**Remote-controlled brick bulldozer model**

**Who and why**
- Hobby builders aged 14 and up want a large crawler bulldozer that they build from interlocking bricks and then drive.
- It should read as a heavy mining dozer, with blade, rear ripper, cab and engine doors, and do real work on a floor.

**Volume and cost**
- 20,000 kits a year.
- Works cost aim: €90 a kit, without handset and packaging.

**Must fit the brick system**
- Studs 4.9 mm across and 1.8 mm high, on an 8.0 mm grid.
- Bricks 9.6 mm high, plates 3.2 mm.
- Pin holes 4.9 mm, counterbored 6.2 x 0.8 mm; bars 3.2 mm; cross axles nominally 4.8 mm.

**Size**
- At most 700 x 300 x 280 mm, and 2.5 kg.

**Driving**
- 0.15 to 0.3 m/s, both ways; turns on the spot.
- Pushes 10 N on short-pile carpet.

**Blade and ripper**
- Both are worked from the handset, reach the floor and rise at least 60 mm above it.
- Full travel within 30 seconds.
- They stay where they are with the power off.
- Holding the stick at the end of travel does no damage.
- The blade's pitch can be set by hand over at least 8 degrees.

**Engine doors**
- They open by hand and stay where they are left.

**Power**
- At least 30 minutes of mixed use on a charge.
- Charges inside the model from a 5 V USB-C supply.
- Cells can be reached only with a tool; electrical safety to EN 62115.

**Building**
- The buyer needs no tools or glue, and can take the model apart again.
- Units that need tools may come ready assembled.

**Environment**
- Dry indoor floors, 10 to 35 °C.

## Design

## What the brief asks in newtons

A push of 10 N is 5 N a track. I size the blade and drives for 12 N. At 2.1 kg the model weighs 20.6 N, so 10 N needs a friction coefficient of 0.49. Carpet may give that; a smooth floor probably won't.

Blade and ripper must hold without power and survive a held stick. That asks for a drive that locks itself and a part that slips.

## Fitting tracks, arms and blade into 300 mm

From the centre outwards: the hull ends at 36 mm, the 38 mm track runs from 53 to 91, and the push arm starts at 92.1. The blade's side tiles end at 136, so the width is 272 mm. Arms in the 17 mm between hull and track couldn't rise: the front cross member that carries the track frames lies across their path.

| Choice | Taken | Rejected, and why |
|---|---|---|
| Track drive | Sprocket raised to 87 mm, motors on a deck inside the hull | Sprocket at the rear ground wheel: its axle would lie at 32 mm, under the hull floor at 36.4 mm, and a 29 mm high motor would have to cut through that floor |
| Blade lift | Two screw cylinders from the hood | Crank at the arms' pivot: to match 20 N in the rods it needs about 19 N at the blade pin, 232 mm away, or 4,400 N mm. A solid 4.8 mm axle would see 16 x 4,400 / (π x 4.8³) = 203 MPa |
| Screw | M4 x 0.7, lead angle 3.6° | Four starts, lead 2.8 mm: faster, but at 14° it could run back under load |
| Ripper | Lower arms and upper links, nearly a parallelogram | One hinge: the shanks would tip about 25° as they rise; here they tip about 6° |

## Tracks that stay on without a tensioner

Each track has 56 links of 12 mm pitch on a 14-tooth sprocket. The motor turns at 120 rpm and drives through 16 : 24 teeth, so the track runs at 14 x 12 x 80 / 60 = 224 mm/s. At 5 N a track the motor gives 5 x 27 / 1.5 = 90 N mm of its rated 120, before losses. At 6 N it is 108, so the friction of gears and tracks must be measured.

The loop has 1.5 mm of slack. Climbing a tooth should take about 3 mm, an estimate to be tested. Roller flanges 14.8 mm apart guide the links' 14 mm wide cheeks.

## Cylinders that lift, lock and slip

One motor turns a cross shaft for each pair of cylinders, so both sides move together. Each steel screw has a flange between PTFE washers and draws in a brass nut on an aluminium rod.

- **Blade:** the rods draw in 47 mm and lift the cutting edge to about 65 mm. They also run out 10.7 mm, which takes the edge about 13 mm below the track line with the blade upright, and about 1 mm below it with the blade fully tipped back. That is why the rods' eyes are 31 mm long: with 24 mm the tipped edge would stop about 9 mm above the floor. All 58 mm take 58 / 0.7 x 12/20 x 1.5 = 75 motor turns, or 22 s at 200 rpm.
- **Ripper:** 14.7 mm of rod lifts the teeth about 72 mm. The full 17 mm takes 11 s. This is a poor lever: 20 N in the rods gives only about 3.8 N at the shanks at the bottom. That is enough for the carriage, which I put at about 1 N.
- **End of travel:** shoulders stop the rods, and a clutch gear slips at 50 N mm. That is 33 N mm at the motor, or about 37 with losses, against 40 rated.

Two posts under the blade cylinders lead their thrust into the hull instead of into the hood's studs.

The factory cements each ripper tooth to its shank, because a tooth that is only pressed on its peg may lever off when it is caught at full pull. There, 12 N at the tip, 10.5 mm below the shank, gives 126 N mm. Over the cemented face, 7.8 mm across, that is 32 x 126 / (π x 7.8³) = 2.7 MPa, which is little for ABS; the joint is to be tested. The tip is rounded to 2 mm, as a 0.4 mm point would be sharp; the sharpness is to be tested.

## Pitch by hand, doors by friction

Each pitch brace is a sleeve on an M5 rod. Its 8 mm of travel acts 39 mm from the blade pin, which gives about 11°. Both sleeves must be turned in step.

The door pegs are 4.95 mm in 4.9 mm holes. I estimate 15 N mm of friction against 2 N mm of door weight.

## What €90 and 20,000 kits decide

The cost aim is why blade panels, tank tops, cab sides and shanks are one moulding each, and not stacks of small elements. It also makes the ripper's upper links dummies, which reuse the live cylinders' barrels and eyes. One pinion serves all four motors.

At 112 links a kit, links alone reach 2.24 million a year, so the plastic pieces are moulded.

| Pieces | Material | Process | What it asks of the shape |
|---|---|---|---|
| Bricks, plates, tiles, panels | ABS | Injection moulding | Open underside, 1.2 to 1.5 mm walls, 0.6° draft |
| Beams, arms, shanks, track rails | ABS | Moulding, parted at mid-thickness | 2 mm web, 1.2 mm rim, bosses at the holes |
| Track links, pins, axles | Acetal | Moulding | Jaws that spring; slotted pin ends |
| Sprockets, idlers, rollers, cylinder housings | ABS | Moulding | Drafted bores |
| Gears | PA6 up to 16 teeth, acetal above and for bevels | Moulding | Thin web on the larger gears |
| Actuator screws | Stainless steel 304 | Heading, thread rolling | Flange, flat driving end |
| Rods; nuts | Aluminium 6061-T6; brass C360 | Sawn tube; turning | Plain tube; stepped bore |
| Brace rods; sleeves | Steel C10C; ABS | Heading, rolling, blackening; moulding, then drilling and tapping | Head that acts as a stop |
| Lenses, beacon | PC | Moulding | Thin, open shells |
| Receiver board | FR4 | Etching and soldering | Motor and lamp plugs along one edge |

Bought: two track motors, two smaller motors, two clutch gears, the 7.4 V 900 mAh pack, PTFE washers, LEDs, leads, lid screws and a foam pad.

## Power under a screwed lid

At 10 W the pack gives 7.4 x 0.9 / 10 = 0.67 h. It lies in its own bay under a cover, and two screws close the lid. The opening for the USB-C plug faces the rear. The board is drawn bare: receiver, motor drivers, charger and sockets aren't in the model yet. Motor and lamp plugs have different pitches, so they can't be swapped.

## Order of building

1. The factory assembles cylinders, braces, battery box and the shanks with their teeth.
2. The buyer lays the hull and engine, then fits the ripper and its drive.
3. The hood follows, and the lift is lowered into it. An axle through the hull holds its posts.
4. Track frames, motors and sprockets go on, and the tracks are closed.
5. Decks, tanks, cab, battery box and leads follow.
6. The blade and arms come last, with both cylinders and both braces at equal lengths.

## Check against the brief

| Target | Verdict |
|---|---|
| 20,000 a year | Moulding suits it; cavities and cycle times are to be worked out |
| €90 | Not costed, which must be done before release; large mouldings, dummy upper links and a shared pinion serve it |
| Brick system | Met as drawn: 8.0 mm grid, heights 9.6 and 3.2 mm, studs 4.9 x 1.8 mm, pin holes 4.9 mm with 6.2 x 0.8 mm counterbores, bars 3.2 mm, or 3.25 mm where they are pressed into a hole. Axles are 4.8 mm and their cross holes 4.75 mm, as 4.65 mm would be too tight for other makers' axles. Free running in the 4.9 mm pin holes: to be tested |
| 700 x 300 x 280 mm | Met: 617 x 272 x 251 mm; tipping the blade back adds about 6 mm of length |
| 2.5 kg | Met: 2.1 kg |
| 0.15 to 0.3 m/s, turning on the spot | Speed met at the motor's rating, 0.22 m/s; the tracks drive separately; turning to be tested |
| Push 10 N | Not shown: 90 of 120 N mm before losses. If they eat up the rest, the gear ratio must rise, for which the speed leaves room; carpet grip to be tested |
| Floor to 60 mm | Met: edge about 65 mm, teeth about 72 mm. Both reach the floor, but the fully tipped blade by only about 1 mm: the tolerances are to be added up, and the lift eyes lengthened if they take more |
| 30 s | Met at rated speed: 22 s and 11 s |
| Hold unpowered | By lead angle; to be tested |
| Held stick | Clutch provided, but its scatter may pass the motor's 40 N mm; to be tested |
| Pitch 8° | Met: about 11° |
| Doors stay | To be tested |
| 30 minutes | Met by calculation: 40 minutes at 10 W |
| USB-C charging in place | Opening provided; the charger, still to be designed, must raise 5 V to the full pack's 8.4 V |
| Cells behind a tool | Met: two screws |
| EN 62115 | To be tested |
| No tools or glue for the buyer | Met: studs, pins and axles; screwed, pressed and cemented units come assembled. Taking the model apart: to be tested |
| Dry floors, 10 to 35 °C | To be tested; nothing is sealed against sand or water |

Weak spots, of which the first two stay open:

- Studs grip by 0.04 mm and pegs by 0.05. That needs moulds true to about 0.02 mm; at 0.1 mm a share would be loose. The moulder has yet to agree to it.
- The clutch leaves the motor only about 3 N mm in hand. Its maker must state the highest slip torque; if that is too much for the motor, a softer clutch is needed.
- On a hard floor the ripper can press until it lifts the tail, and an upright blade until it lifts the nose.
- The ripper's rounded teeth bite less into carpet than pointed ones.
- Large panels leave the buyer fewer pieces to build.

design.py (build123d, millimetres) builds the pieces and their assembly, and ends with product, the parts list, where each made piece names the folder of its shop programs. Its other words: bodies: what moves as one, the first standing still; joins: how the copies of a body hold; joints: a tree, each at 0 in the pose drawn; stops: copies that meet at the end of a range; loops: pins that close a linkage; couples: gears, screws, belts and cables; cables: drawn only; order: each copy with the way it comes from, and how far; show: about six seconds of the product at work; digs: goes into the ground; yearly: how many are made in a year; spec: the ratings, loads, sizes and flows of such a product. Part 1 of 4:

FILE: design.py
"""Building-brick crawler dozer with driven tracks, blade and ripper."""
from collections import defaultdict
from contextlib import contextmanager
from functools import partial
from math import acos, asin, atan, atan2, cos, degrees, dist, pi, radians, sin, sqrt, tan

from build123d import *



# The brick system's standard faces. Studs, pegs and axles grip by 0.04 to 0.08, which needs
# a brick maker's moulds (about 0.02); at the usual 0.1 a share of them would be loose.
U, PLATE, BRICK, GAP = 8, 3.2, 9.6, 0.2
STUD, STUD_H, SOCKET, TUBE = 4.9, 1.8, 4.86, 6.44
TUBE_BORE = 4.4  # under the standard 4.8, for a wall that fills
HOLE, HOLE_Z, COUNTERBORE, COUNTERBORE_H = 4.9, 5.8, 6.2, 0.8
PIN, BAR, TIGHT, BARB, BARB_H = 4.95, 3.2, 0.05, 0.35, 0.65
AXLE, AXLE_ARM, JOURNAL = 4.8, 1.85, 4.7  # round journals run freer than the standard axles
BEAM = U - GAP
WALL, ROOF, WEB, DRAFT, LAND = (BEAM - SOCKET) / 2, 1.2, 2, 0.6, 2.8
SEAM, SEAM_DEPTH = 0.4, 0.3

# Hull
NOSE, BULKHEAD, TAIL, WALL_Y = 120, 264, 408, 32
FLOOR = 36.4
LOWER = FLOOR + PLATE
MID_DECK = LOWER + 3 * BRICK
UPPER = MID_DECK + PLATE
LID = UPPER + 5 * BRICK
DECK = LID + 2 * PLATE
CROSS_MEMBERS = (224, 352)

# Tracks
TRACK_Y, LINKS, PITCH, SHOE_W, TEETH = 72, 56, 12, 38, 14
LINK_PIN, JAW, CHEEK_R, SHOE_IN, SHOE_T, GROUSER = 2.4, 2, 2.7, 2.8, 1.4, 1
JAW_PLAY = 0.1  # round the pin; PITCH is that of the pulled track
PIN_LINE = SHOE_IN + SHOE_T + GROUSER
WHEEL_R, ROLLER_R, WHEEL_HUB = PITCH / 2 / sin(pi / TEETH), 9, 23.6
SPROCKET = (344, UPPER + BRICK + HOLE_Z)
TOOTH_R, FLANK_ANGLE = 28.9, 22  # the teeth all but reach the shoes, and are too steep to cam a pin out
ROLLER_FLANGE_R, ROLLER_GAUGE = 13, 14.8  # the links' cheeks run between the flanges
IDLERS = ((170.5, 37), (408, PIN_LINE + WHEEL_R))  # the track has 1.5 of slack, and needs 3 to climb a tooth
ROLLERS = [(216 + 48 * i, PIN_LINE + CHEEK_R + ROLLER_R) for i in range(4)]
FRAME_TOP, CARRIER_X, DRUM_L = LOWER + BRICK, 256, 23.9
FRAME_X, COVER_X, RECOIL_X, HOUSING_X, GUARD_X = 280, 220, 216, 296, 388
GUARD_Z, GUARD_STUDS, RAIL_TILE = LOWER + PLATE, (-3 * U, 0, 3 * U), (381, 34.5)
POST_PEGS, HOUSING_H, HOUSING_RAIL, HOUSING_WINDOW = (-1.5 * U, -U / 2), 2 * BRICK, (-18, 10), (12, 5)

# Hood, which falls toward the nose
HOOD_Z, HOOD_TILT, HOOD_H, SLOPE_H = MID_DECK + BRICK, 3, 9 * BRICK, 3 * BRICK
HOOD = Pos(NOSE, 0, HOOD_Z) * Rot(0, -HOOD_TILT, 0)
RADIATOR_T, SLOPE_HOLE, GRILLE_PEGS = 2.4, 7, [(y, z) for y in (-20, 20) for z in (6, 70)]
DOOR = (13 * U, HOOD_H - BRICK + HOLE_Z)
CLEANER, EXHAUST = (112, -4), (136, -4)
EXHAUST_D, EXHAUST_H, ELBOW_R = 9.4, 59, 7
LIFT_BASE_X, HOOD_TOP_X, SHORT_RAIL, LONG_RAIL, RAIL_Y = 48, 108, (48, 64), (80, 120), 28
WIRE_HOLES = [(52, -2 * U), (52, 2 * U)]  # a stud square each, for the plugs

# Cab and tanks
TANK_X, TANK_Y, TANK_Z, TANK_H = 360, 64, DECK + 2 * BRICK, 7 * PLATE
CAB_X, CAB_FOOT_Z, DASH_Z, ROOF_Z, LAMP_STEM = 280, TANK_Z + TANK_H, DECK + 6 * BRICK, 237.5, 12
PILLAR_X, PILLAR_Y, PILLAR_RAKE, PILLAR_RAIL = CAB_X - U / 2, 3 * U, 5, (9, 9 + 4 * BRICK)
PILLAR_L = (ROOF_Z - DASH_Z) / cos(radians(PILLAR_RAKE))
PILLAR_HEAD_X = PILLAR_X + PILLAR_L * sin(radians(PILLAR_RAKE))
CAB_FOOT_Y, CAB_HEAD_Y, CAB_FEET, CAB_HEADS = 48, 36, (319, 391), (317, 381)
HINGE_Z, KNUCKLE_D, HINGE_LUGS = ROOF_Z - BRICK + HOLE_Z, 7.4, (CAB_HEADS[0] - U, CAB_HEADS[1] + U)
HEADER_STUDS = [(x, y) for x, y in ((PILLAR_HEAD_X, U), (297, 3 * U)) for y in (-y, y)]
ROOF_BOX, ROOF_BOX_H, COVER_PEGS = (HINGE_LUGS[1] + U, HINGE_Z - 1), 17, [(-3 * U, -4), (3 * U, -4)]
FENDERS = (("Front", 5, CAB_X + 1.5 * U, 2 * PLATE), ("Rear", 6, TAIL - 2 * U, 8))  # studs, middle, depth
TANK_SOCKETS = [(x, 80) for x in (316, 348, 380, 412)] + [(x, CAB_FOOT_Y) for x in (332, 356)]
TANK_SLOPE = ((-4, TANK_H + 1), (24, 9))
TANK_FALL = (TANK_SLOPE[0][1] - TANK_SLOPE[1][1]) / (TANK_SLOPE[1][0] - TANK_SLOPE[0][0])
FILLER, REAR_LAMP, BEACON = (396, 70), (412, 56), (356, -28)
FILLER_Z = TANK_SLOPE[0][1] - TANK_FALL * (FILLER[1] - TANK_Y - TANK_SLOPE[0][0])

# Push arms and blade
ARM_X, ARM_Y, ARM_Z, LIFT_Y = 72, 100, 25.6, 24
ARM_PIVOT = (312, ARM_Z + HOLE_Z)
BLADE_PIN = (ARM_X + U, ARM_Z + BRICK + HOLE_Z)
BLADE_TILT, BLADE_BACK, BLADE_HALF, BLADE_SIDE = 3, 23, 83.9, 129.8
WING_ANGLE, WING_W, SHOULDER, CREST, CREST_HALF = 24, 48, 68, 84, 41
LIP_DROP, LIP_REACH, STRINGER_ROW, GUARD_ROW, BRACE_BACK = 36, 33, 48, 64, 15
BLADE_STUDS, WING_STUDS, SIDE_STUDS = range(-72, 73, 16), (12, 36), (12, 20)
CREST_STUDS = [(x, GUARD_ROW) for x in (-56, -24, 24, 56)] + [(-24, 80), (24, 80)]
GUARD_BARS = range(-88, 89, 16)
WING_ROOT = Vector(BLADE_HALF + 0.5 + PLATE * sin(radians(WING_ANGLE)), 2 * PLATE - PLATE * cos(radians(WING_ANGLE)))
LOWER_LUGS, UPPER_LUGS = (LIFT_Y + U, ARM_Y - 1.5 * U), (ARM_Y - U / 2,)
BRACKET_X, BRACKET_PEGS, BRACKET_AXLE = 116, (2.5, 12), (14, -14.5)  # the axle stays off the floor when the blade digs in
SIDE_ROWS, LINER_STUDS = (4, 36), [(31, 0), (30.5, 12)]
SIDE_TILE_STUDS = [(x, y) for x in SIDE_STUDS for y in (-U, 16, 24, 48)] + [(28, -U), (28, 16)]
FLANK_TILE_X, FLANK_X, END_TILE_X, FLANK_PEGS, FLANK_TILE_PEGS, ARM_STEP = 132, 208, 296, (-32, 8), (-20, 20), (26, 50)
FACE = (Pos(BLADE_PIN[0], 0, BLADE_PIN[1]) * Rot(0, -BLADE_TILT, 0)
        * Plane((-BLADE_BACK, 0, 0), x_dir=(0, -1, 0), z_dir=(-1, 0, 0)).location)

# Screw actuators, M4. Gland, nut and eye are pressed together at the factory;
# a bar through a groove in the barrel's spigot pins each one into its gear case or yoke.
SCREW, LEAD, FLANGE_D, FLANGE_H, BLADE_END = 4, 0.7, 7, 1.5, 4.3
BARREL_D, BARREL_BORE, BARREL_END, SPIGOT_D, SPIGOT_H = 13.8, 11, 2, 9, 6
KEY, KEY_BOSS, KEY_L = (5.1, SPIGOT_H / 2), 5.8, 12  # the bar, from the axis and the shoulder
WASHER, FLANGE_PLAY = (5, 8, 0.5), 0.2  # a thrust washer lies on each side of the flange
SOCKET_D, SOCKET_L = 12.4, SPIGOT_H + FLANGE_H + 2 * (WASHER[2] + FLANGE_PLAY)
ROD_D, ROD_WALL, NUT_D, NUT_H, NUT_SEAT, NUT_TIGHT = 5.5, 0.6, 8.5, 10, 5, 0.1
GLAND_H, GLAND_SEAT, EYE_L, EYE_SEAT = 2, 5, 28, 10
LIFT_BARREL, LIFT_ROD, LIFT_EYE, LIFT_OFFSET, HEAD_Z, HEAD_FLOOR = 76, 80, 31, 16, 6.5, 17  # the eye lets a tipped blade reach the floor
KNEE, HEAD_TIE, LAMP_ARM = (-19, 17), (-26.8, 22.5), 9
HEAD_HOLES = [(KNEE[0], KNEE[1] + k * U) for k in range(2, 6)]  # pin, axle, pin, axle
RIPPER_Y, RIPPER_BARREL, RIPPER_ROD, YOKE_L = 16, 116, 39, 22

# Pitch braces: a sleeve, turned by hand, runs on an M5 rod. They are drawn at full length.
BRACE_BODY, BRACE_EYE, PLUG_COLLAR, PLUG_SEAT = 31, 16.5, 1.6, 7
SLEEVE_D, SLEEVE_BORE, SLEEVE_L, SLEEVE_NUT = 8.8, 6.4, 27, 10
BRACE_SCREW, BRACE_LEAD, BRACE_TAP, BRACE_HEAD, BRACE_TIP = 5, 0.8, 4.2, (5.8, 2), (4, 5)  # head and tip
BRACE_STROKE = SLEEVE_L - SLEEVE_NUT - BRACE_HEAD[1] - PLUG_SEAT

# Drives, module 1
GEAR_W, BACKLASH, PINION, WHEEL = 7.6, 0.2, 16, 24  # each motor's pinion and the gear that it turns
MOTOR_GEARS, REDUCTION = (PINION + WHEEL) // 2, WHEEL / PINION
TRACK_TORQUE, MICRO_TORQUE = 120, 40  # N mm, the motors' ratings
CLUTCH_TORQUE, CLUTCH_HUB = 50, 13  # at the end of a stroke the clutch gear slips, with 37 N mm at its motor
MOTOR_AXIS = {3: BRICK, 5: BRICK + HOLE_Z}  # height of the output, by the motor's length in studs
LIFT_MOTOR_X, LIFT_GEAR_Y = 36, -U
POST_FOOT = (NOSE + 4 * U, LOWER + BRICK + HOLE_Z)  # two posts tie the lift's cross shaft to the hull
LIFT_SHAFT = (32, HOOD_H - BRICK + sqrt(MOTOR_GEARS**2 - 4**2))

# Ripper: each link runs from the hull to the carriage
RIPPER_X, SHANK_X, SHANK_Y = TAIL + U, 596, 40
RIPPER_ARM = ((RIPPER_X, LOWER + HOLE_Z), (SHANK_X, 48))
RIPPER_RAM = ((RIPPER_X, SPROCKET[1]), (SHANK_X, 56))
TOP_LINK_L, TOP_LINK_RISE = YOKE_L + RIPPER_BARREL + GLAND_H + EYE_L, radians(6)
TOP_PIVOT = (RIPPER_X, LID - BRICK + HOLE_Z)
RIPPER_TOP = (TOP_PIVOT, (RIPPER_X + TOP_LINK_L * cos(TOP_LINK_RISE), TOP_PIVOT[1] + TOP_LINK_L * sin(TOP_LINK_RISE)))
SHANK_BACK, SHANK_TOP, PUSH_PEGS, SPACER_L = 612, 116, (82, 94, 106), 5 * U - GAP
TOOTH, TOOTH_L, ARM_TILES = (595, 11), 10.5, [(80, -U / 2), (136, -U / 2)]

# Battery box
BOX_X, BOX_H, BOX_FLOOR, BOARD_Z, BOARD_SIZE, BOSS_X = 392, 30.6, 3.4, 24.6, (80, 42, 1.6), 36
PACK, PACK_Y, PAD, COVER_Z = (64, 34, 15), 3.5, (50, 12), 20.5
PLUGS, PLUG_Y = [8.5 * (i - 3.5) for i in range(8)], 17
PLUG_PITCH = [2] * 2 + [2.5] * 4 + [2] * 2  # JST PH for the lamps, JST XH for the motors: neither fits the other
PACK_PLUG, LEAD_NOTCH, SWITCH, CHARGE_LAMP = (23.5, -14.5), (5.5, 8), (24, -2.5), (-32.5, -18)
USB_X, USB_PLUG = -22, (13, 7)  # room for a USB-C plug's 12.35 x 6.5 grip
WINDOW_X, WINDOW_Y = 356, (-U, 0, U)  # the studs left out of the deck, where the plugs pass

BASE = (Align.CENTER, Align.CENTER, Align.MIN)
CUT = Mode.SUBTRACT
X, Y, Z = Vector(1, 0, 0), Vector(0, 1, 0), Vector(0, 0, 1)


def xz(point):
    return point.position.X, point.position.Z


def heading(a, b):
    return degrees(atan2(b[1] - a[1], b[0] - a[0]))


LIFT_PIVOT = xz(HOOD * Pos(LIFT_SHAFT[0], 0, LIFT_SHAFT[1]))
LIFT_ANGLE = heading(BLADE_PIN, LIFT_PIVOT) + degrees(asin(LIFT_OFFSET / dist(BLADE_PIN, LIFT_PIVOT)))
LIFT_STROKE = sqrt(dist(BLADE_PIN, LIFT_PIVOT) ** 2 - LIFT_OFFSET**2) + HEAD_Z - LIFT_BARREL - GLAND_H - LIFT_EYE
RIPPER_STROKE = dist(*RIPPER_RAM) - TOP_LINK_L
# The strokes draw the rods in; what is left of a rod runs out, and takes blade and teeth below the floor.
LIFT_DIG, RIPPER_DIG = (rod - stroke - EYE_SEAT - GLAND_H - GLAND_SEAT - NUT_SEAT
                        for rod, stroke in ((LIFT_ROD, LIFT_STROKE), (RIPPER_ROD, RIPPER_STROKE)))
BRACE = ((ARM_X + 10 * U, 53), xz(FACE * Pos(0, STRINGER_ROW, -BRACE_BACK)))
BRACE_LUG = (BRACE[0][0] - ARM_X - 8 * U, 0, BRACE[0][1] - ARM_Z - BRICK)
SLEEVE_AT = BRACE_BODY + GAP / 2 + PLUG_COLLAR
BRACE_ROD = dist(*BRACE) - BRACE_EYE - SLEEVE_AT - SLEEVE_L + SLEEVE_NUT  # from under its head to the eye


# ---------------------------------------------------------------- features that many elements share

def grid(n, m):
    return [(U * (i - (n - 1) / 2), U * (j - (m - 1) / 2)) for i in range(n) for j in range(m)]


def footprint(n, m):
    x, y = (n * U - GAP) / 2, (m * U - GAP) / 2
    return [(-x, -y), (x, -y), (x, y), (-x, y)]


def mirrored(half):
    return half + [(-x, y) for x, y in reversed(half)]


def handed(hand, points):
    return [(hand * x, y) for x, y in points]


def polygon(points, plane=Plane.XY):
    """A polygon that looks along the plane's normal."""
    turning = sum(a[0] * b[1] - a[1] * b[0] for a, b in zip(points, points[1:] + points[:1]))
    return Face(Wire.make_polygon([plane.from_local_coords(p) for p in points[::1 if turning > 0 else -1]]))


def pegs(points, d, length, way=Z, mode=Mode.ADD, root=0.3):
    """Round pegs, or holes, from the points along a direction."""
    with Locations(*[Plane(Vector(p) - way * root, z_dir=way).location for p in points]):
        Cylinder(d / 2, length + root, align=BASE, mode=mode)


def studs(points, z):
    pegs([(x, y, z) for x, y in points], STUD, STUD_H)


def drafted(d, h, grows=False, mode=Mode.ADD, draft=DRAFT):
    """A drafted round, d across at its foot."""
    Cone(d / 2, d / 2 + h * tan(radians(draft)) * (1 if grows else -1), h, align=BASE, mode=mode)


def spigots(points, d, length, way=Z, bore=0):
    """Pegs that grip on a land at their root and are drafted beyond; cored from the tip."""
    pegs(points, d, LAND, way)
    with Locations(*[Plane(Vector(p) + way * LAND, z_dir=way).location for p in points]):
        drafted(d, length - LAND, draft=1)
    if bore:
        with Locations(*[Plane(Vector(p) + way * length, z_dir=-way).location for p in points]):
            drafted(bore, length, mode=CUT)


def posts(points, h, d=PIN, length=6):
    """Cored posts from the roof of a shell, h high, which end as studs or pegs below its rim."""
    with Locations(*points):
        drafted(d + 1.6, h - 0.5, True)
    ends = [(x, y, 0) for x, y in points]
    if length > LAND:
        spigots(ends, d, length, -Z)
    else:
        with Locations(*[Plane(p, z_dir=-Z).location for p in ends]):
            drafted(d, length)
    with Locations(*[(x, y, -length) for x, y in points]):
        drafted(2.7, length + h - ROOF, mode=CUT)


def pin_holes(points, length=BEAM, way=Z):
    """Standard pin holes, counterbored at both ends."""
    r, floor = HOLE / 2, length / 2 - COUNTERBORE_H
    half = [(floor - 0.25, r), (floor, r + 0.15), (floor, COUNTERBORE / 2 - 0.05), (floor + 1, COUNTERBORE / 2), (floor + 1, 0)]
    with BuildPart(mode=Mode.PRIVATE) as hole:
        revolve(polygon(mirrored(half), Plane.ZX), Axis.Z)
    with Locations(*[Plane(p, z_dir=way).location for p in points]):
        add(hole.part, mode=CUT)


def clip(length, way, d=PIN):
    """A slotted peg from the origin, whose barbs spring out into the counterbore at the far end of its hole."""
    with BuildPart(mode=Mode.PRIVATE) as peg:
        with Locations((0, 0, length - BARB_H)):
            Cone(HOLE / 2 + BARB, 2.2, BARB_H, align=BASE)
        Box(U, 3, 3 * length, mode=Mode.INTERSECT)
        Cylinder(d / 2, length, align=BASE)
        with Locations((0, 0, length)):
            Box(1.2, U, 12, mode=CUT)
    add(peg.part if way == Z else mirror(peg.part, Plane.XY, mode=Mode.PRIVATE))


def cross(length, less=0):
    """The standard cross section, along z about the origin."""
    with BuildPart() as bar:
        Box(AXLE + 1, AXLE_ARM - less, length)
        Box(AXLE_ARM - less, AXLE + 1, length)
        Cylinder((AXLE - less) / 2, length, mode=Mode.INTERSECT)
    return bar.part


def cross_holes(*places, length=60):
    with Locations(*places):
        add(cross(length, TIGHT), mode=CUT)


def hollow(outline, h, waste=None, tubes=(), bars=(), sockets=()):
    """A shell that is open below, less the waste; tubes, bars or ring sockets grip the studs."""
    with BuildPart() as shell:
        extrude(polygon(outline), h, taper=DRAFT)
        if waste:
            add(waste, mode=CUT)
        with BuildPart(mode=CUT):
            extrude(Face(polygon(outline).outer_wire().offset_2d(-WALL, Kind.INTERSECTION)), h - ROOF, dir=Z, taper=DRAFT)
            if waste:
                add(offset(waste, WALL, kind=Kind.INTERSECTION, mode=Mode.PRIVATE), mode=CUT)
            for points, outer, bore in ((tubes, TUBE, TUBE_BORE), (bars, U - STUD, 0), (sockets, 6.8, SOCKET)):
                if points:
                    with BuildPart(mode=CUT), Locations(*points):
                        drafted(outer, h - ROOF, True)
                        if bore:
                            drafted(bore, h - ROOF, mode=CUT)
    return shell.part


def girder(outline, holes=(), crosses=(), bars=()):
    """An I-section beam about the XY plane: rim, web and bosses."""
    with BuildPart() as beam:
        extrude(outline, BEAM / 2, dir=Z, taper=DRAFT)
        with BuildPart(mode=Mode.PRIVATE) as pockets:
            rim = outline.outer_wire().offset_2d(-ROOF, Kind.INTERSECTION)
            extrude(Face(rim).moved(Pos(0, 0, WEB / 2)), BEAM / 2, dir=Z, taper=-DRAFT)
            for point in (*holes, *crosses, *bars):
                with Locations(point):
                    drafted(BEAM + 0.5, BEAM, mode=CUT, draft=1.5)
        if wide := [pocket for pocket in pockets.solids() if pocket.volume > 24]:
            add(wide, mode=CUT)
        for point, d in [(p, AXLE) for p in crosses] + [(p, BAR) for p in bars]:
            with Locations((*point, LAND)):
                drafted(d, 2, True, CUT, 12)
        mirror(about=Plane.XY)
        if holes:
            pin_holes(holes)
        if crosses:
            cross_holes(*crosses)
        if bars:
            pegs(bars, BAR, BEAM, Z, CUT, BEAM)
    return beam.part


def prism(points, plane, half=200):
    with BuildPart() as bar:
        extrude(polygon(points, plane), half, both=True)
    return bar.part


def above(*points, arc=False):
    """All that lies over a line of points in x and z; arc: the last three lie on a curve."""
    (x0, _), (x1, _) = points[0], points[-1]
    with BuildPart() as waste:
        with BuildSketch(Plane.XZ):
            with BuildLine():
                Polyline(points[-1], (x1, 40), (x0, 40), *(points[:-2] if arc else points))
                if arc:
                    ThreePointArc(points[-3:])
            make_face()
        extrude(amount=60, both=True)
    return waste.part


def seams(lines, z):
    for a, b in lines:
        with Locations(Pos((a[0] + b[0]) / 2, (a[1] + b[1]) / 2, z) * Rot(0, 0, heading(a, b))):
            Box(dist(a, b), SEAM, 2 * SEAM_DEPTH, mode=CUT)


# ---------------------------------------------------------------- standard elements

def make_brick(n, m=1, h=BRICK, studded=True, through=()):
    """Brick, plate or tile of n x m studs; a hole takes the place of a tube."""
    tubes = [p for p in grid(n - 1, m - 1) if p not in through]
    with BuildPart() as brick:
        add(hollow(footprint(n, m), h, tubes=tubes, bars=grid(n - 1, 1) if m == 1 else ()))
        if studded:
            studs(grid(n, m), h)
        if through:
            pegs(through, HOLE, h + 1, Z, CUT)
    return brick.part


def make_plate(n, m):
    return make_brick(n, m, PLATE)


def make_deck(n, m, window):
    """Plate with a window in place of some studs."""
    with BuildPart() as deck:
        add(hollow(footprint(n, m), PLATE, tubes=[p for p in grid(n - 1, m - 1) if min(dist(p, cell) for cell in window) > U]))
        studs([p for p in grid(n, m) if p not in window], PLATE)
        with Locations(*window):
            Box(U, U, 2 * U, mode=CUT)
    return deck.part


def make_tile(n, m):
    return make_brick(n, m, PLATE, studded=False)


def hole_row(n):
    return [(x, 0, HOLE_Z) for x, _ in grid(max(n - 1, 1), 1)]


def make_holed_brick(n):
    with BuildPart() as brick:
        add(make_brick(n))
        with BuildSketch(Plane.XZ), Locations(*[(x, z) for x, _, z in hole_row(n)]):
            Polygon(*mirrored([(1.4, -3.4), (3.4, -1.4), (3.45, 3)]), align=None)
        extrude(amount=BEAM / 2 - 0.5, both=True)
        pin_holes(hole_row(n), way=Y)
    return brick.part

def make_slope():
    """75 degree slope, with a bar hole in its face for the radiator."""
    with BuildPart() as slope:
        extrude(polygon(footprint(2, 1)), SLOPE_H, taper=DRAFT)
        add(prism([(GAP / 2 - U, 0), (GAP / 2, SLOPE_H), (-U, SLOPE_H)], Plane.XZ), mode=CUT)
        with BuildPart(mode=CUT):
            with BuildSketch():
                Rectangle(U + SOCKET, SOCKET)
            extrude(amount=SLOPE_H - ROOF, taper=DRAFT)
            add(prism([(-U, 2), (-5.2, 2), (2.2, SLOPE_H), (-U, SLOPE_H)], Plane.XZ), mode=CUT)
            add(prism(mirrored([((U - SOCKET) / 2, 0), (1.9, SLOPE_H)]), Plane.XZ), mode=CUT)
        studs([(U / 2, 0)], SLOPE_H)
        pegs([(-U, 0, SLOPE_HOLE)], BAR, 5, X, CUT)
    return slope.part


def make_axle(n):
    with BuildPart() as axle:
        add(cross(n * U - GAP))
        with BuildPart(mode=Mode.INTERSECT):
            Cylinder(AXLE / 2 + 0.1, n * U - GAP)
            chamfer(edges().filter_by(GeomType.CIRCLE), 0.6)
    return axle.part


def make_pin(n=1, d=PIN):
    """Snap pin through one beam below its collar and n above."""
    with BuildPart() as pin:
        pegs([(0, 0, -0.7)], 6, 1.4, root=0)
        clip(U - GAP / 2, -Z, d)
        clip(n * U - GAP / 2, Z, d)
        pegs([(0, 0, 2 * U)], 3 if d == PIN else 2.8, 3 * U, -Z, CUT, 0)
    return pin.part


def make_bar():
    with BuildPart() as bar:
        Cylinder((BAR + TIGHT) / 2, KEY_L)
        chamfer(edges().filter_by(GeomType.CIRCLE), 0.3)
    return bar.part


def make_beam(*corners, crosses=()):
    """Straight or bent beam with a hole at every stud; those counted in `crosses` take an axle."""
    holes = [corners[0]]
    with BuildSketch() as outline:
        for a, b in zip(corners, corners[1:]):
            with Locations(Pos((a[0] + b[0]) / 2, (a[1] + b[1]) / 2) * Rot(0, 0, heading(a, b))):
                SlotCenterToCenter(dist(a, b), BEAM)
            n = round(dist(a, b) / U)
            holes += [(a[0] + (b[0] - a[0]) * k / n, a[1] + (b[1] - a[1]) * k / n) for k in range(1, n + 1)]
    return girder(outline.face(), holes=[p for k, p in enumerate(holes) if k not in crosses], crosses=[holes[k] for k in crosses])


def make_sleeve(length, d):
    """A spacer on an axle."""
    with BuildPart() as sleeve:
        drafted(d, length / 2)
        drafted(HOLE, length / 2, True, CUT)
        mirror(about=Plane.XY)
    return sleeve.part


def make_pinned_tile(outline, pins, holes=(), h=PLATE):
    """A tile whose pegs go into pin holes."""
    with BuildPart() as tile:
        add(hollow(outline, h))
        posts(pins, h)
        if holes:
            pegs(holes, 7.4, h - 0.5, root=0)
            pegs(holes, HOLE, h + 1, Z, CUT)
    return tile.part


def make_bush():
    with BuildPart() as bush:
        Cylinder(3.7, 3.9)
        chamfer(edges().filter_by(GeomType.CIRCLE), 0.4)
        cross_holes(Pos())
    return bush.part


def toothed(teeth, flank):
    """Gear outline from a flank's (radius, half angle): root, start of the involute, middle, tip."""
    with BuildSketch() as outline:
        with BuildLine():
            for k in range(teeth):
                mid = 2 * pi * k / teeth
                up, down, ahead = ([(r * cos(m + s * a), r * sin(m + s * a)) for r, a in flank]
                                   for m, s in ((mid, -1), (mid, 1), (mid + 2 * pi / teeth, -1)))
                for side in (up, down):
                    Line(side[:2])
                    ThreePointArc(side[1:])
                RadiusArc(up[3], down[3], -flank[3][0])
                RadiusArc(down[0], ahead[0], -flank[0][0])
        make_face()
    return outline.sketch


def involute(teeth):
    """Flank of a 20 degree, module 1 tooth."""
    pitch, pressure = teeth / 2, radians(20)
    base = pitch * cos(pressure)
    start = max(base, pitch - 1)
    flank = [(r, (pi / 2 - BACKLASH) / teeth + tan(pressure) - pressure - tan(acos(base / r)) + acos(base / r))
             for r in (start, pitch, pitch + 1)]
    return [(pitch - 1.25, flank[0][1]), *flank]


def make_gear(teeth):
    with BuildPart() as gear:
        extrude(toothed(teeth, involute(teeth)), 3)
        if teeth > 12:
            pegs([(0, 0, WEB / 2)], teeth - 5, 3, Z, CUT, 0)
        pegs([(0, 0, 0)], 7.4, GEAR_W / 2, root=0)
        mirror(about=Plane.XY)
        cross_holes(Pos())
    return gear.part


def make_bevel_gear():
    """12 teeth, 45 degrees; the cone's apex is at the origin."""
    cone = 6 * sqrt(2)
    flank = [(tan(pi / 4 + atan(r / cone - 1)), a * sqrt(2)) for r, a in involute(2 * cone)]
    with BuildPart() as gear:
        loft([toothed(12, [(r * z, a) for r, a in flank]).moved(Pos(0, 0, z)) for z in (4.2, 7)], ruled=True)
        Cylinder(6.7, 2 * U, mode=Mode.INTERSECT)
        pegs([(0, 0, 7)], 13.4, 0.9, root=0)
        cross_holes(Pos())
    return gear.part


def make_handle(span, rise, depth, peg=PIN):
    """A bar on two pegs that go into pin holes or bar holes."""
    with BuildPart() as handle:
        with BuildLine() as path:
            FilletPolyline((-span / 2, 0), (-span / 2, rise), (span / 2, rise), (span / 2, 0), radius=3)
        with BuildSketch(Plane(path.line @ 0, z_dir=Y)):
            Circle(BAR / 2)
        sweep()
        feet = [(-span / 2, 0, 0), (span / 2, 0, 0)]
        pegs(feet, 7, 1.6, Y, root=0)
        pegs(feet, peg, depth, -Y)
    return handle.part


# ---------------------------------------------------------------- running gear

def make_track_link():
    """z points out of the loop; the jaws snap over the next link's pin."""
    half = PITCH / 2
    with BuildPart() as link:
        with BuildSketch(Plane.XY.offset(SHOE_IN)):
            Rectangle(PITCH - 0.6, SHOE_W)
            with Locations((-half, 0)):
                Rectangle(LINK_PIN + 0.4, 14.4, mode=CUT)
            with Locations((-half, -5.9), (-half, 5.9)):
                Rectangle(2 * CHEEK_R + 0.4, 2.6, mode=CUT)
            with Locations((1.1, -12), (1.1, 12)):
                Circle(BAR / 2, mode=CUT)
        extrude(amount=SHOE_T)
        with Locations((-2.2, 0, SHOE_IN + SHOE_T), (4.4, 0, SHOE_IN + SHOE_T)):
            Box(1.4, SHOE_W, GROUSER, align=BASE)
        for end, y, reach in ((-1, 2.4, 4.6), (1, 4.8, half - 0.3)):
            with BuildSketch(Plane.XZ.offset(y), Plane.XZ.offset(-y - 2.2)):
                with Locations((end * half / 2, 0)):
                    SlotCenterToCenter(half, 2 * CHEEK_R)
                with Locations((end * reach / 2, 1)):
                    Rectangle(reach, 2 * SHOE_IN - 1.8)
            extrude(amount=2.2)
        with Locations((0, -4.7, -CHEEK_R), (0, 4.7, -CHEEK_R)):
            Box(5.6, 4.6, CHEEK_R + SHOE_IN, align=BASE)
            Box(3, 2, CHEEK_R + SHOE_IN - 0.2, align=BASE, mode=CUT)
        pegs([(-half, 0, 0)], LINK_PIN, 7, Y, root=7)
        pegs([(half - JAW_PLAY, 0, 0)], LINK_PIN + 2 * JAW_PLAY, 8, Y, CUT, 8)
        with Locations((half - JAW_PLAY, 0, -CHEEK_R)):
            Box(JAW, 16, 2 * CHEEK_R, mode=CUT)
    return link.part


def make_wheel(teeth=0):
    """Sprocket, or idler with a plain ring."""
    seat, flank = LINK_PIN / 2 + 0.15, radians(FLANK_ANGLE)
    foot = Vector(-sin(flank), cos(flank)) * seat
    tip = foot + Vector(cos(flank), sin(flank)) * 3
    with BuildPart() as wheel:
        with BuildSketch():
            Circle(TOOTH_R if teeth else WHEEL_R - LINK_PIN / 2 - 0.05)
            if teeth:
                with PolarLocations(WHEEL_R + 0.1, teeth):
                    Circle(seat, mode=CUT)
                    Polygon((foot.X, -foot.Y), (tip.X, -tip.Y), (tip.X, tip.Y), (foot.X, foot.Y), align=None, mode=CUT)
        extrude(amount=2)
        chamfer(edges().group_by(Axis.Z)[-1].filter_by(GeomType.CIRCLE).group_by(SortBy.RADIUS)[-1], 0.6)  # leads in between the cheeks
        drafted(45, 10)
        with Locations((0, 0, WEB / 2)):
            drafted(41.4, 10, True, CUT)
        drafted(9, WHEEL_HUB / 2)
        with Locations((0, 0, LAND)):
            drafted(HOLE, WHEEL_HUB / 2, True, CUT, 1.5)
        mirror(about=Plane.XY)
        with PolarLocations(14, 6):
            Hole(HOLE / 2)
        cross_holes(Pos())
    return wheel.part


def make_hub_cap():
    with BuildPart() as cap:
        drafted(34, 18)
        fillet(edges().filter_by(GeomType.CIRCLE).sort_by(Axis.Z)[-1], 0.8)
        drafted(31, 16.2, mode=CUT)
        with Locations((0, 0, 8)):
            drafted(7.6, 8.4, True)
            drafted(5.3, 8.2 - LAND, mode=CUT, draft=2)
        cross_holes(Pos(0, 0, 8), length=16.4)
        with BuildSketch(Plane.XY.offset(18)):
            for r, mode in ((13.4, Mode.ADD), (12.6, CUT), (5.4, Mode.ADD)):
                Circle(r, mode=mode)
            RegularPolygon(3.6, 6, mode=CUT)
            with PolarLocations(9.5, 12):
                Circle(0.7)
        extrude(amount=-0.4, mode=CUT)
    return cap.part


def make_final_drive():
    """Outer bearing of the sprocket's axle."""
    with BuildPart() as drum:
        drafted(40, DRUM_L)
        with Locations((0, 0, WEB)):
            drafted(35.6, DRUM_L, True, CUT)
        drafted(9.4, DRUM_L)
        with Locations((-U, 0), (U, 0)):
            drafted(BEAM + 0.8, BEAM, draft=1.5)
        pin_holes([(-U, 0, BEAM / 2), (U, 0, BEAM / 2)])
        with Locations(Pos(0, 0, DRUM_L) * Rot(180, 0, 0)):
            drafted(HOLE, DRUM_L, True, CUT)
    return drum.part


def make_roller():
    inside = ROLLER_GAUGE / 2
    with BuildPart() as roller:
        revolve(polygon([(0, 0), (ROLLER_R, 0), (ROLLER_R, inside), (ROLLER_FLANGE_R, inside + 0.8),
                         (ROLLER_FLANGE_R, inside + WEB), (0, inside + WEB)], Plane.XZ), Axis.Z)
        with Locations((0, 0, WEB / 2)):
            drafted(2 * ROLLER_R - 3.2, WHEEL_HUB / 2, True, CUT)
        drafted(7, WHEEL_HUB / 2)
        spigots([(0, 0, WHEEL_HUB / 2)], JOURNAL, 7.2)
        with Locations(Pos(0, 0, WHEEL_HUB / 2 + 7.2) * Rot(180, 0, 0)):
            drafted(2.6, 17, mode=CUT)
        mirror(about=Plane.XY)
    return roller.part


def make_track_rail():
    front, rear = CROSS_MEMBERS
    hangers = [p for x, z in ROLLERS for p in ((x - U, 25), (x - 3.6, z - 4.2), (x + 3.6, z - 4.2), (x + U, 25))]
    outline = [(162, 31), *hangers, (376, 27), (412.4, 27), (412.4, GUARD_Z), (rear + U, GUARD_Z), (rear + U, LOWER), (rear - U, LOWER),
               (rear - U, FRAME_TOP), (front + U, FRAME_TOP), (front + U, LOWER), (front - U, LOWER), (front - U, FRAME_TOP),
               (198, FRAME_TOP), (190, 44), (162, 44)]
    with BuildPart() as rail:
        add(girder(polygon(outline), holes=[*IDLERS, *ROLLERS, ARM_PIVOT, *[(RAIL_TILE[0] + x, RAIL_TILE[1]) for x in FLANK_TILE_PEGS]]))
        pegs([(x + dx, LOWER) for x in CROSS_MEMBERS for dx in (-U / 2, U / 2)], STUD, STUD_H, Y)
        pegs([(x, FRAME_TOP) for x in (204, *range(268, 344, 24))], STUD, STUD_H, Y)
        pegs([(GUARD_X + x, GUARD_Z) for x in GUARD_STUDS], STUD, STUD_H, Y)
    return rail.part


def make_idler_guard():
    return hollow(footprint(7, 1), 17, above((-32, 9), (-4, 16), (32, 13), arc=True), sockets=[(x, 0) for x in GUARD_STUDS])


def make_frame_top():
    holes = [(CARRIER_X + x - FRAME_X, y) for x in POST_PEGS for y in (-2 * U, 2 * U)]
    with BuildPart() as top:
        add(hollow(footprint(20, 5), PLATE, tubes=[p for p in grid(19, 4) if min(dist(p, hole) for hole in holes) > U]))
        pegs(holes, 7.2, PLATE - 0.5, root=0)
        pegs(holes, HOLE, PLATE + 1, Z, CUT)
        studs([(HOUSING_X - FRAME_X + x, y) for x in (-20, 4) for y in (-U, U)], PLATE)
        studs([(COVER_X - FRAME_X + x, y) for x in (-U, U) for y in (-2 * U, 2 * U)], PLATE)
        studs([(RECOIL_X - U - FRAME_X + x, y) for x, y in grid(2, 2)], PLATE)
    return top.part


def make_frame_cover():
    return hollow(footprint(5, 1), 10, above((-24, 2), (0, 9.6), (24, 2), arc=True), sockets=[(-U, 0), (U, 0)])


def make_recoil_cylinder():
    """A dummy of the idler's spring case; its peg lies a plate under its axis."""
    with BuildPart() as cylinder:
        drafted(15, 4 * U)
        with Locations((0, 0, 1.6)):
            drafted(11, 4 * U, True, CUT)
        spigots([(0, -PLATE, 0)], PIN, 6, -Z, 2.6)
    return cylinder.part


def make_carrier_post():
    """From the frame's top, under the carrier roller's journal."""
    journal, ring = (0, 2 * BRICK + HOLE_Z), (-10, 23)
    with BuildSketch() as outline:
        Polygon((-15.9, 0), (0.9, 0), (0.9, 22), (-6.2, 26), (-6.2, 31), (-13.8, 31), (-13.8, 24), (-15.9, 22), align=None)
        with Locations(journal):
            Circle(4.4)
        with Locations((ring[0], ring[1] + U)):
            Circle(3.8)
    with BuildPart() as post:
        add(girder(outline.face(), holes=[journal, ring], crosses=[(ring[0], ring[1] + U)]))
        with BuildPart():
            with BuildSketch(), Locations((-7.5, 13)):
                Rectangle(15.6, 9)
            extrude(amount=BEAM / 2, taper=DRAFT)
            mirror(about=Plane.XY)
        with BuildPart(mode=CUT):
            with BuildSketch(), Locations((-11.5, 13), (-3.5, 13)):
                Rectangle(4.6, 5)
            extrude(amount=U, taper=-DRAFT)
            mirror(about=Plane.XY)
        pegs([(x, 0) for x in POST_PEGS], PIN, LAND, -Y)
    return post.part


def make_recoil_housing():
    with BuildPart() as waste:
        with BuildSketch(Plane.YZ):
            Polygon((-20, 11), (20, 11), (20, 30), (-20, 30), align=None)
            with Locations((0, 9)):
                RectangleRounded(24.4, 2 * (HOUSING_H - 9), 7, mode=CUT)
        extrude(amount=30, both=True)
    rail = [(x, 0, HOUSING_H) for x in HOUSING_RAIL]
    with BuildPart() as housing:
        add(hollow([(x - 3.5 * (x > 0), y) for x, y in footprint(6, 3)], HOUSING_H + 1, waste.part,
                   sockets=[(x, y) for x in (-20, 4) for y in (-U, U)]))
        with Locations(*[Pos(p) * Pos(0, 0, -0.5) * Rot(180, 0, 0) for p in rail]):
            drafted(7.4, 2.7)
        pegs(rail, HOLE, 3.4, -Z, CUT)
        with Locations((HOUSING_WINDOW[0], 0, 0)):
            Box(HOUSING_WINDOW[1], 4 * U, 2 * HOUSING_WINDOW[1], mode=CUT)
    return housing.part


# ---------------------------------------------------------------- hood

def make_sill():
    """Wedge that gives the hood its fall."""
    tilt = Pos(-9 * U, 0, HOOD_Z - MID_DECK) * Rot(0, -HOOD_TILT, 0)
    waste = prism([(-10, 0), (160, 0), (160, 20), (-10, 20)], Plane.XZ).moved(tilt)
    with BuildPart() as sill:
        add(hollow(footprint(18, 1), 2 * BRICK, waste, sockets=grid(18, 1)[1:-1:3]))
        with Locations(tilt):
            studs([(x + 9 * U, 0) for x, _ in grid(18, 1)], 0)
    return sill.part


def raked(x0, x1):
    """The layer between x0 and x1 ahead of the slopes' faces, in the hood's frame."""
    run = 3 * U
    return prism([(GAP / 2 - x0, 0), (GAP / 2 - x0 + run, HOOD_H), (GAP / 2 - x1 + run, HOOD_H), (GAP / 2 - x1, 0)], Plane.XZ)


def rake(z):
    return GAP / 2 + z * U / SLOPE_H


def make_radiator():
    with BuildPart() as frame:
        for x, inset in ((0, 0), (2 * RADIATOR_T, 0.1)):
            corners = mirrored([(4.5 * U - GAP / 2 - inset, z) for z in (inset, HOOD_H - inset)])
            add(Face(Wire.make_polygon([(rake(z) - x, y, z) for y, z in corners])))
        loft(ruled=True)
        with BuildPart(mode=CUT):
            add(raked(RADIATOR_T, 10))
            Box(80, 7 * U, 2 * 74, mode=Mode.INTERSECT)
        with Locations((0, 0, 10)):
            Box(80, 6 * U, 56, align=BASE, mode=CUT)
        with Locations((rake(HOOD_H), LIFT_GEAR_Y, HOOD_H)):  # clears the clutch gear
            Box(3, U, 6, mode=CUT)
        pegs([(-10, y, z) for y, z in GRILLE_PEGS], BAR, 40, X, CUT)
        heights = [SLOPE_H * k + SLOPE_HOLE for k in range(3)]
        pegs([(rake(z), y, z) for z in heights for y in (-WALL_Y, WALL_Y)], BAR + TIGHT, 2.6, X, root=1)
    return frame.part


def make_grille():
    with BuildPart() as grille:
        add(raked(RADIATOR_T, RADIATOR_T + 1.6))
        with BuildSketch(Plane.YZ.offset(-10)):
            with Locations((0, 37)):
                Rectangle(7 * U - 2 * GAP, 73.6)
            with Locations(*[(y, z) for y in range(-24, 25, 4) for z in range(6, 71, 4) if (y, z) not in GRILLE_PEGS]):
                Rectangle(2.4, 2.4, mode=CUT)
        extrude(amount=40, mode=Mode.INTERSECT)
        pegs([(rake(z) - RADIATOR_T, y, z) for y, z in GRILLE_PEGS], BAR + TIGHT, 2.4, X, root=1)
    return grille.part


def make_door():
    """Louvred engine door about its hinge; z points outward. Its slotted pegs are tight in their holes, and its lip meets the studs below."""
    half, drop, back, out = 4 * U - GAP, DOOR[1] - 2 * BRICK - 0.3, 0.7, 3.7
    with BuildPart() as door:
        with BuildSketch(Plane.YZ):
            with BuildLine():
                top = sqrt(out**2 - back**2)
                Polyline((top, back), (2 - drop, back), (2 - drop, 2.5), (-drop, 2.5), (-drop, out), (0, out))
                RadiusArc((0, out), (top, back), out)
            make_face()
        extrude(amount=half, both=True)
        with Locations((0, -32, 0)):
            Box(2 * half - 3, 39.6, 4.4, mode=CUT)
        with Locations((0, -32, 0)), GridLocations(15, U, 4, 5), GridLocations(0, 3.6, 1, 2):
            Box(12.6, 1.6, 10, mode=CUT)
        with Locations((0, -7, out)):
            Box(28, 7, 3.6, mode=CUT)
        with Locations((-6, -56.4, out), (6, -56.4, out)):
            Box(8, 7, 3.6, mode=CUT)
        for way in (X, -X):
            pegs([way * half], PIN, 7, way, root=4)
            with Locations(way * (half + 7)):
                Box(8, 1.2, U, mode=CUT)
    return door.part


def make_lift_base():
    """Steadies the lift's cross shaft above and holds its motor below; the posts and the leads pass through it."""
    x, z = LIFT_SHAFT[0] - LIFT_BASE_X, LIFT_SHAFT[1] - HOOD_H
    rails = [(r - LIFT_BASE_X, y) for r in SHORT_RAIL for y in (-RAIL_Y, RAIL_Y)]
    wires = [(hx - LIFT_BASE_X, y) for hx, y in WIRE_HOLES + [(LIFT_MOTOR_X + dx, 2 * U) for dx in (0, U)]]
    windows = wires + [(x, -LIFT_Y), (x, LIFT_Y)] + [(x + dx, LIFT_GEAR_Y) for dx in (-U, 0, U)]
    halved = [(x, s * (LIFT_Y + U / 2)) for s in (-1, 1)]  # these tubes still grip the studs beside the posts
    with BuildPart() as base:
        add(hollow(footprint(6, 9), PLATE, tubes=halved + [p for p in grid(5, 8) if min(dist(p, cell) for cell in windows) > U + 0.5]))
        pegs(rails, TUBE - 1, PLATE, root=0)
        pegs(rails, BAR, PLATE + 1, Z, CUT)
        with Locations(*windows):
            Box(U + 0.1, U, 2 * U, mode=CUT)
        for y in (LIFT_GEAR_Y - 6, LIFT_GEAR_Y + 6, 10):
            with BuildPart():
                with BuildSketch(Plane.XY.offset(PLATE - 0.2)), Locations((x, y)):
                    Rectangle(15, 3.9)
                extrude(amount=12, taper=DRAFT)
                with BuildSketch(Plane.XZ):
                    with Locations((x, z)):
                        Circle(4.4)
                    Polygon((x - 7.4, 0), (x + 7.4, 0), (x + 4.3, z + 0.9), (x - 4.3, z + 0.9), align=None)
                extrude(amount=20, both=True, mode=Mode.INTERSECT)
        pegs([(x, 0, z)], HOLE, 20, Y, CUT, 20)
    return base.part


def make_lift_post():
    """Stands on an axle through the hull, and carries the lift's cross shaft right under a cylinder."""
    length = dist(POST_FOOT, LIFT_PIVOT)
    with BuildSketch() as outline:
        with Locations((length / 2, 0)):
            SlotCenterToCenter(length, BEAM)
    return girder(outline.face(), holes=[(length, 0)], crosses=[(0, 0)])


def make_hood_top():
    h = 2 * PLATE
    holes = [(x - HOOD_TOP_X, y) for x, y in [CLEANER, EXHAUST] + [(r, y) for r in LONG_RAIL for y in (-RAIL_Y, RAIL_Y)]]
    with BuildPart() as top:
        add(make_brick(9, 9, h, False, holes))
        with Locations(*[(*p, h - LAND) for p in holes]):
            drafted(6.9, LAND - 0.5, True, draft=3)
        pegs(holes, HOLE, h + 1, Z, CUT)
        seams([((-36, y), (36, y)) for y in (-20, 20)] + [((-12, -20), (-12, 20))], h)
    return top.part


def make_cleaner_body():
    with BuildPart() as body:
        drafted(22, 15)
        with Locations((0, 0, 1.6)):
            drafted(18.6, 15, True, CUT)
        pegs([(0, 0, 0)], PIN, LAND, -Z)
    return body.part


def make_cleaner_dome():
    with BuildPart() as dome:
        with BuildSketch(Plane.XZ):
            with BuildLine():
                Polyline((0, 10.4), (3.4, 10.4), (3.4, 8.4))
                RadiusArc((3.4, 8.4), (16, 1.4), 20)
                Polyline((16, 1.4), (16, 0), (14.6, 0))
                RadiusArc((14.6, 0), (2, 6.9), -19)
                Polyline((2, 6.9), (2, 8.8), (0, 8.8), (0, 10.4))
            make_face()
            Polygon((8.1, -LAND), (9.46, -LAND), (9.46, 0), (10.6, 0), (10.9, 4.4), (7.8, 6), align=None)
        revolve()
    return dome.part


def make_exhaust():
    with BuildPart() as pipe:
        with BuildLine(Plane.XZ) as path:
            FilletPolyline((0, 0), (0, EXHAUST_H + ELBOW_R), (ELBOW_R + 4, EXHAUST_H + ELBOW_R), radius=ELBOW_R)
        with BuildSketch():
            Circle(EXHAUST_D / 2)
        sweep(path=path.line)
        drafted(6.2, EXHAUST_H + 4, mode=CUT)
        pegs([(ELBOW_R + 4, 0, EXHAUST_H + ELBOW_R)], HOLE, 7.5, -X, CUT)
    return pipe.part


def make_exhaust_foot():
    """Joins the pipe to a pin hole."""
    with BuildPart() as foot:
        pegs([(0, 0, 0)], EXHAUST_D + 1.6, 1.6, root=0)
        pegs([(0, 0, 0)], PIN, LAND, -Z)
        with Locations((0, 0, 1.6)):
            drafted(6.2 + TIGHT, 6)
        Hole(1.5)
    return foot.part


def make_step_bracket():
    with BuildPart() as bracket:
        add(girder(polygon([(-7.9, -5), (7.9, -5), (7.9, 7), (-7.9, 7)]), bars=[(0, 0)]))
        spigots([(0, 0, -BEAM / 2)], PIN, 6, -Z, 2.8)
        pegs([(-U / 2, 7), (U / 2, 7)], STUD, STUD_H, Y)
    return bracket.part

def make_engine():
    """Dummy V6 without moving pistons."""
    waste = prism([(-24, 12), (-19, 12), (-16, 30), (-5, 30), (0, 20), (5, 30), (16, 30), (19, 12), (24, 12), (24, 50), (-24, 50)], Plane.YZ)
    with BuildPart() as engine:
        add(hollow(footprint(8, 5), 32, waste, sockets=[(x, y) for x in (-4, 4) for y in (-16, 16)]))
        with Locations((0, 0, 29.8)), GridLocations(18, 21, 3, 2):
            Cylinder(4.6, 2.4, align=BASE)
            Cylinder(3.4, 3, align=BASE, mode=CUT)
    return engine.part


# ---------------------------------------------------------------- cab and tanks

def make_tank_top(hand):
    def side(points):
        return [(hand * y, z) for y, z in points]

    def local(x, y):
        return x - TANK_X, hand * (y - TANK_Y)

    with BuildPart() as waste:
        add(prism(side([*TANK_SLOPE, (24, 40), (-4, 40)]), Plane.YZ))
        with BuildPart():
            add(prism(side([(-3.6, BRICK), (24, BRICK), (24, 40), (-4.2, 40)]), Plane.YZ))
            add(prism([(-70, 0), (4, 0), (5, 45), (-70, 45)], Plane.XZ), mode=Mode.INTERSECT)
        add(prism([(-70, 15), (-56, 15), (-41, TANK_H + 8), (-41, 40), (-70, 40)], Plane.XZ))
    (x0, y0), _, (x1, y1), _ = footprint(14, 5)
    outline = [(x, hand * y) for x, y in ((x0 + U, y0), (x1, y0), (x1, y1), (x0, y1), (x0, y0 + U), (x0 + U, y0 + U))]
    feet, lamp, filler = [local(x, CAB_FOOT_Y) for x in CAB_FEET], local(*REAR_LAMP), local(*FILLER)
    with BuildPart() as top:
        add(hollow(outline, TANK_H, waste.part, sockets=[local(x, y) for x, y in TANK_SOCKETS]))
        with Locations(*[Pos(*p, TANK_H - 0.5) * Rot(180, 0, 0) for p in (*feet, lamp)]):
            drafted(7.4, 4.3)
        with BuildPart():
            with Locations((*filler, FILLER_Z - 5.5)):
                drafted(7.4, U, True)
            add(waste.part.moved(Pos(0, 0, -0.5)), mode=CUT)
        pegs([(*p, TANK_H) for p in (*feet, lamp)], HOLE, 3, -Z, CUT)
        pegs([(*filler, FILLER_Z)], HOLE, 4.3, -Z, CUT, 3)
    return top.part


def make_filler_cap():
    """Lies on the tank's slope, which falls toward +y; its peg stands upright."""
    def layer(h):
        return prism([(y, z - TANK_FALL * y) for y, z in ((-U, 0), (U, 0), (U, h), (-U, h))], Plane.YZ)

    with BuildPart() as cap:
        with BuildSketch():
            Ellipse(8, 7.2)
        extrude(amount=U, both=True)
        add(layer(2.4), mode=Mode.INTERSECT)
        with BuildPart():
            Box(13, 2.2, 2 * U)
            Box(2.2, 11.6, 2 * U)
            add(layer(4.4), mode=Mode.INTERSECT)
        pegs([(0, 0, 0)], PIN, 4, -Z, root=1.5)
    return cap.part


def make_fender(n, depth):
    """Inverted curved slope, upside down; it thins toward +x."""
    half, flat = n * U / 2, 2 * U
    run, fall = 2 * half - flat, depth - 1.2
    with BuildPart() as fender:
        add(hollow(footprint(n, 6), depth + 1, above((-half - 2, depth), (flat - half, depth), (flat - half + run / 2, depth - fall / 4),
                                                       (half, depth - fall), arc=True)))
        posts([(x - half + U, y) for x, y in grid(2, 6) if abs(y) > U], depth, STUD, STUD_H)
    return fender.part


def make_dash():
    """Tops the cab's front wall."""
    holes = [(-PILLAR_Y, 0), (PILLAR_Y, 0)]
    with BuildPart() as dash:
        add(hollow(footprint(7, 1), BRICK, bars=grid(4, 1)))
        with Locations(*[(*p, BRICK - 3.2) for p in holes]):
            drafted(7, 2.7, True)
        pegs([(*p, BRICK) for p in holes], HOLE, 3.4, -Z, CUT)
    return dash.part


def make_front_pillar():
    """y runs up the pillar; its ends are cut level, and the grab rail goes into its front."""
    level = Vector(cos(radians(PILLAR_RAKE)), sin(radians(PILLAR_RAKE)))
    up, head = Vector(-level.Y, level.X), Y * PILLAR_L
    with BuildPart() as pillar:
        add(girder(polygon([(p.X, p.Y) for p in (-level * 3.4, level * 3.4, head + level * 3.4, head - level * 3.4)])))
        rail = [(0, y) for y in PILLAR_RAIL]
        pegs(rail, 7.4, 3, X, root=3)
        pegs(rail, HOLE, U, X, CUT, U)
        pegs([(0, 0)], PIN, LAND, -up)
        pegs([head], STUD, STUD_H, up)
    return pillar.part


def make_cab_side(hand):
    """Two raked pillars on a sill, leaning inward to the knuckles under the roof; in the product's frame."""
    def layer(y0, y1):
        return prism([(hand * (y + d), z) for y, z, d in ((CAB_FOOT_Y, CAB_FOOT_Z, y0), (CAB_HEAD_Y, HINGE_Z, y0),
                      (CAB_HEAD_Y, HINGE_Z, y1), (CAB_FOOT_Y, CAB_FOOT_Z, y1))], Plane.YZ, 500)

    (front, rear), foot, sill, neck, half = CAB_HEADS, CAB_FOOT_Z, CAB_FOOT_Z + 10.5, HINGE_Z - 4.2, BEAM / 2
    outline = polygon([(front - half, foot), (398, foot), (rear + half, neck), (rear + half, HINGE_Z), (rear - half, HINGE_Z), (rear - half, neck),
                       (rear - U, neck), (383.5, sill), (334, sill), (front + U, sill + 4), (front + U, neck), (front + half, neck),
                       (front + half, HINGE_Z), (front - half, HINGE_Z)], Plane.XZ)
    with BuildPart() as side:
        add(layer(-3, 3))
        extrude(outline, 80, both=True, mode=Mode.INTERSECT)
        with BuildPart(mode=CUT):
            add(layer(1.8, 4))
            add(prism([(front + half, foot), (390, foot), (rear - half, neck), (front + half, neck)], Plane.XZ), mode=Mode.INTERSECT)
        with BuildPart(mode=CUT):
            add(layer(-4, -0.2))
            extrude(Face(outline.outer_wire().offset_2d(-1.8, Kind.INTERSECTION)), 80, both=True, mode=Mode.INTERSECT)
            with Locations((CAB_X, 0, neck - 1)):
                Box(400, 200, U, align=BASE, mode=CUT)
        knuckles = [(x, hand * CAB_HEAD_Y, HINGE_Z) for x in CAB_HEADS]
        pegs(knuckles, KNUCKLE_D, half, X, root=half)
        pegs(knuckles, HOLE, U / 2, X, CUT, U / 2)
        pegs([(x, hand * CAB_FOOT_Y, foot) for x in CAB_FEET], PIN, LAND, -Z)
    return side.part


def make_hinge_lug():
    """Hangs from the roof by its stud, and grips the hinge's axle."""
    top = ROOF_Z - HINGE_Z
    with BuildSketch() as outline:
        Circle(KNUCKLE_D / 2)
        Rectangle(KNUCKLE_D, top, align=(Align.CENTER, Align.MIN))
    with BuildPart() as lug:
        add(girder(outline.face(), crosses=[(0, 0)]))
        pegs([(0, top)], STUD, STUD_H, Y)
    return lug.part


def plan(half):
    return [(x, y) for y, x in mirrored(half)]


def make_roof():
    """In the product's x and y."""
    edge = CAB_HEAD_Y + BEAM / 2
    seats = [(PILLAR_HEAD_X, PILLAR_Y), (HINGE_LUGS[1], 1.5 * U), *[(x, CAB_HEAD_Y) for x in HINGE_LUGS]]
    with BuildPart() as roof:
        add(hollow(plan([(28, PILLAR_HEAD_X - BEAM / 2), (28, 285), (edge, 303), (edge, HINGE_LUGS[1] + BEAM / 2)]), PLATE,
                   sockets=HEADER_STUDS + [(x, s * y) for x, y in seats for s in (-1, 1)]))
        studs([BEACON], PLATE)
    return roof.part


def make_cab_header():
    """Under the roof's front, between and behind the pillars."""
    inner, edge = PILLAR_Y - U / 2, CAB_HEAD_Y + BEAM / 2
    with BuildPart() as header:
        add(hollow(plan([(inner, PILLAR_HEAD_X - BEAM / 2), (inner, 285), (28, 285), (edge, 303), (edge, HINGE_LUGS[0] - U / 2)]), 2 * PLATE))
        studs(HEADER_STUDS, 2 * PLATE)
    return header.part


def make_roof_box():
    """The holed frame of the box behind the roof: x across, y up."""
    pins = [(x, HINGE_Z - ROOF_BOX[1]) for x in (-2 * U, 0, 2 * U)]
    with BuildPart() as box:
        add(girder(polygon(mirrored([(CAB_HEAD_Y, -ROOF_BOX_H / 2), (CAB_HEAD_Y, ROOF_BOX_H / 2)])), holes=pins + COVER_PEGS + [(-U, -4), (U, -4)]))
        for way in (X, -X):
            pegs([way * CAB_HEAD_Y + Y * y for y in (-U / 2, U / 2)], STUD, STUD_H, way)
    return box.part


def make_box_cover():
    """Curved back of the roof's box: x up, y across."""
    half = ROOF_BOX_H / 2
    with BuildPart() as cover:
        add(hollow(mirrored([(half, -5 * U), (half, 5 * U)]), 13, above((-half - 2, 12.4), (0, 11.2), (half + 2, 6), arc=True)))
        posts([(x, y) for y, x in COVER_PEGS], 11.6)
    return cover.part


def make_beacon():
    with BuildPart() as beacon:
        Cone(3.9, 2.6, BRICK, align=BASE)
        fillet(edges().filter_by(GeomType.CIRCLE).sort_by(Axis.Z)[-1], 1)
        pegs([(0, 0, 0)], SOCKET, 2, Z, CUT)
        Cone(2.2, 1.4, BRICK - 1.4, align=BASE, mode=CUT)
    return beacon.part
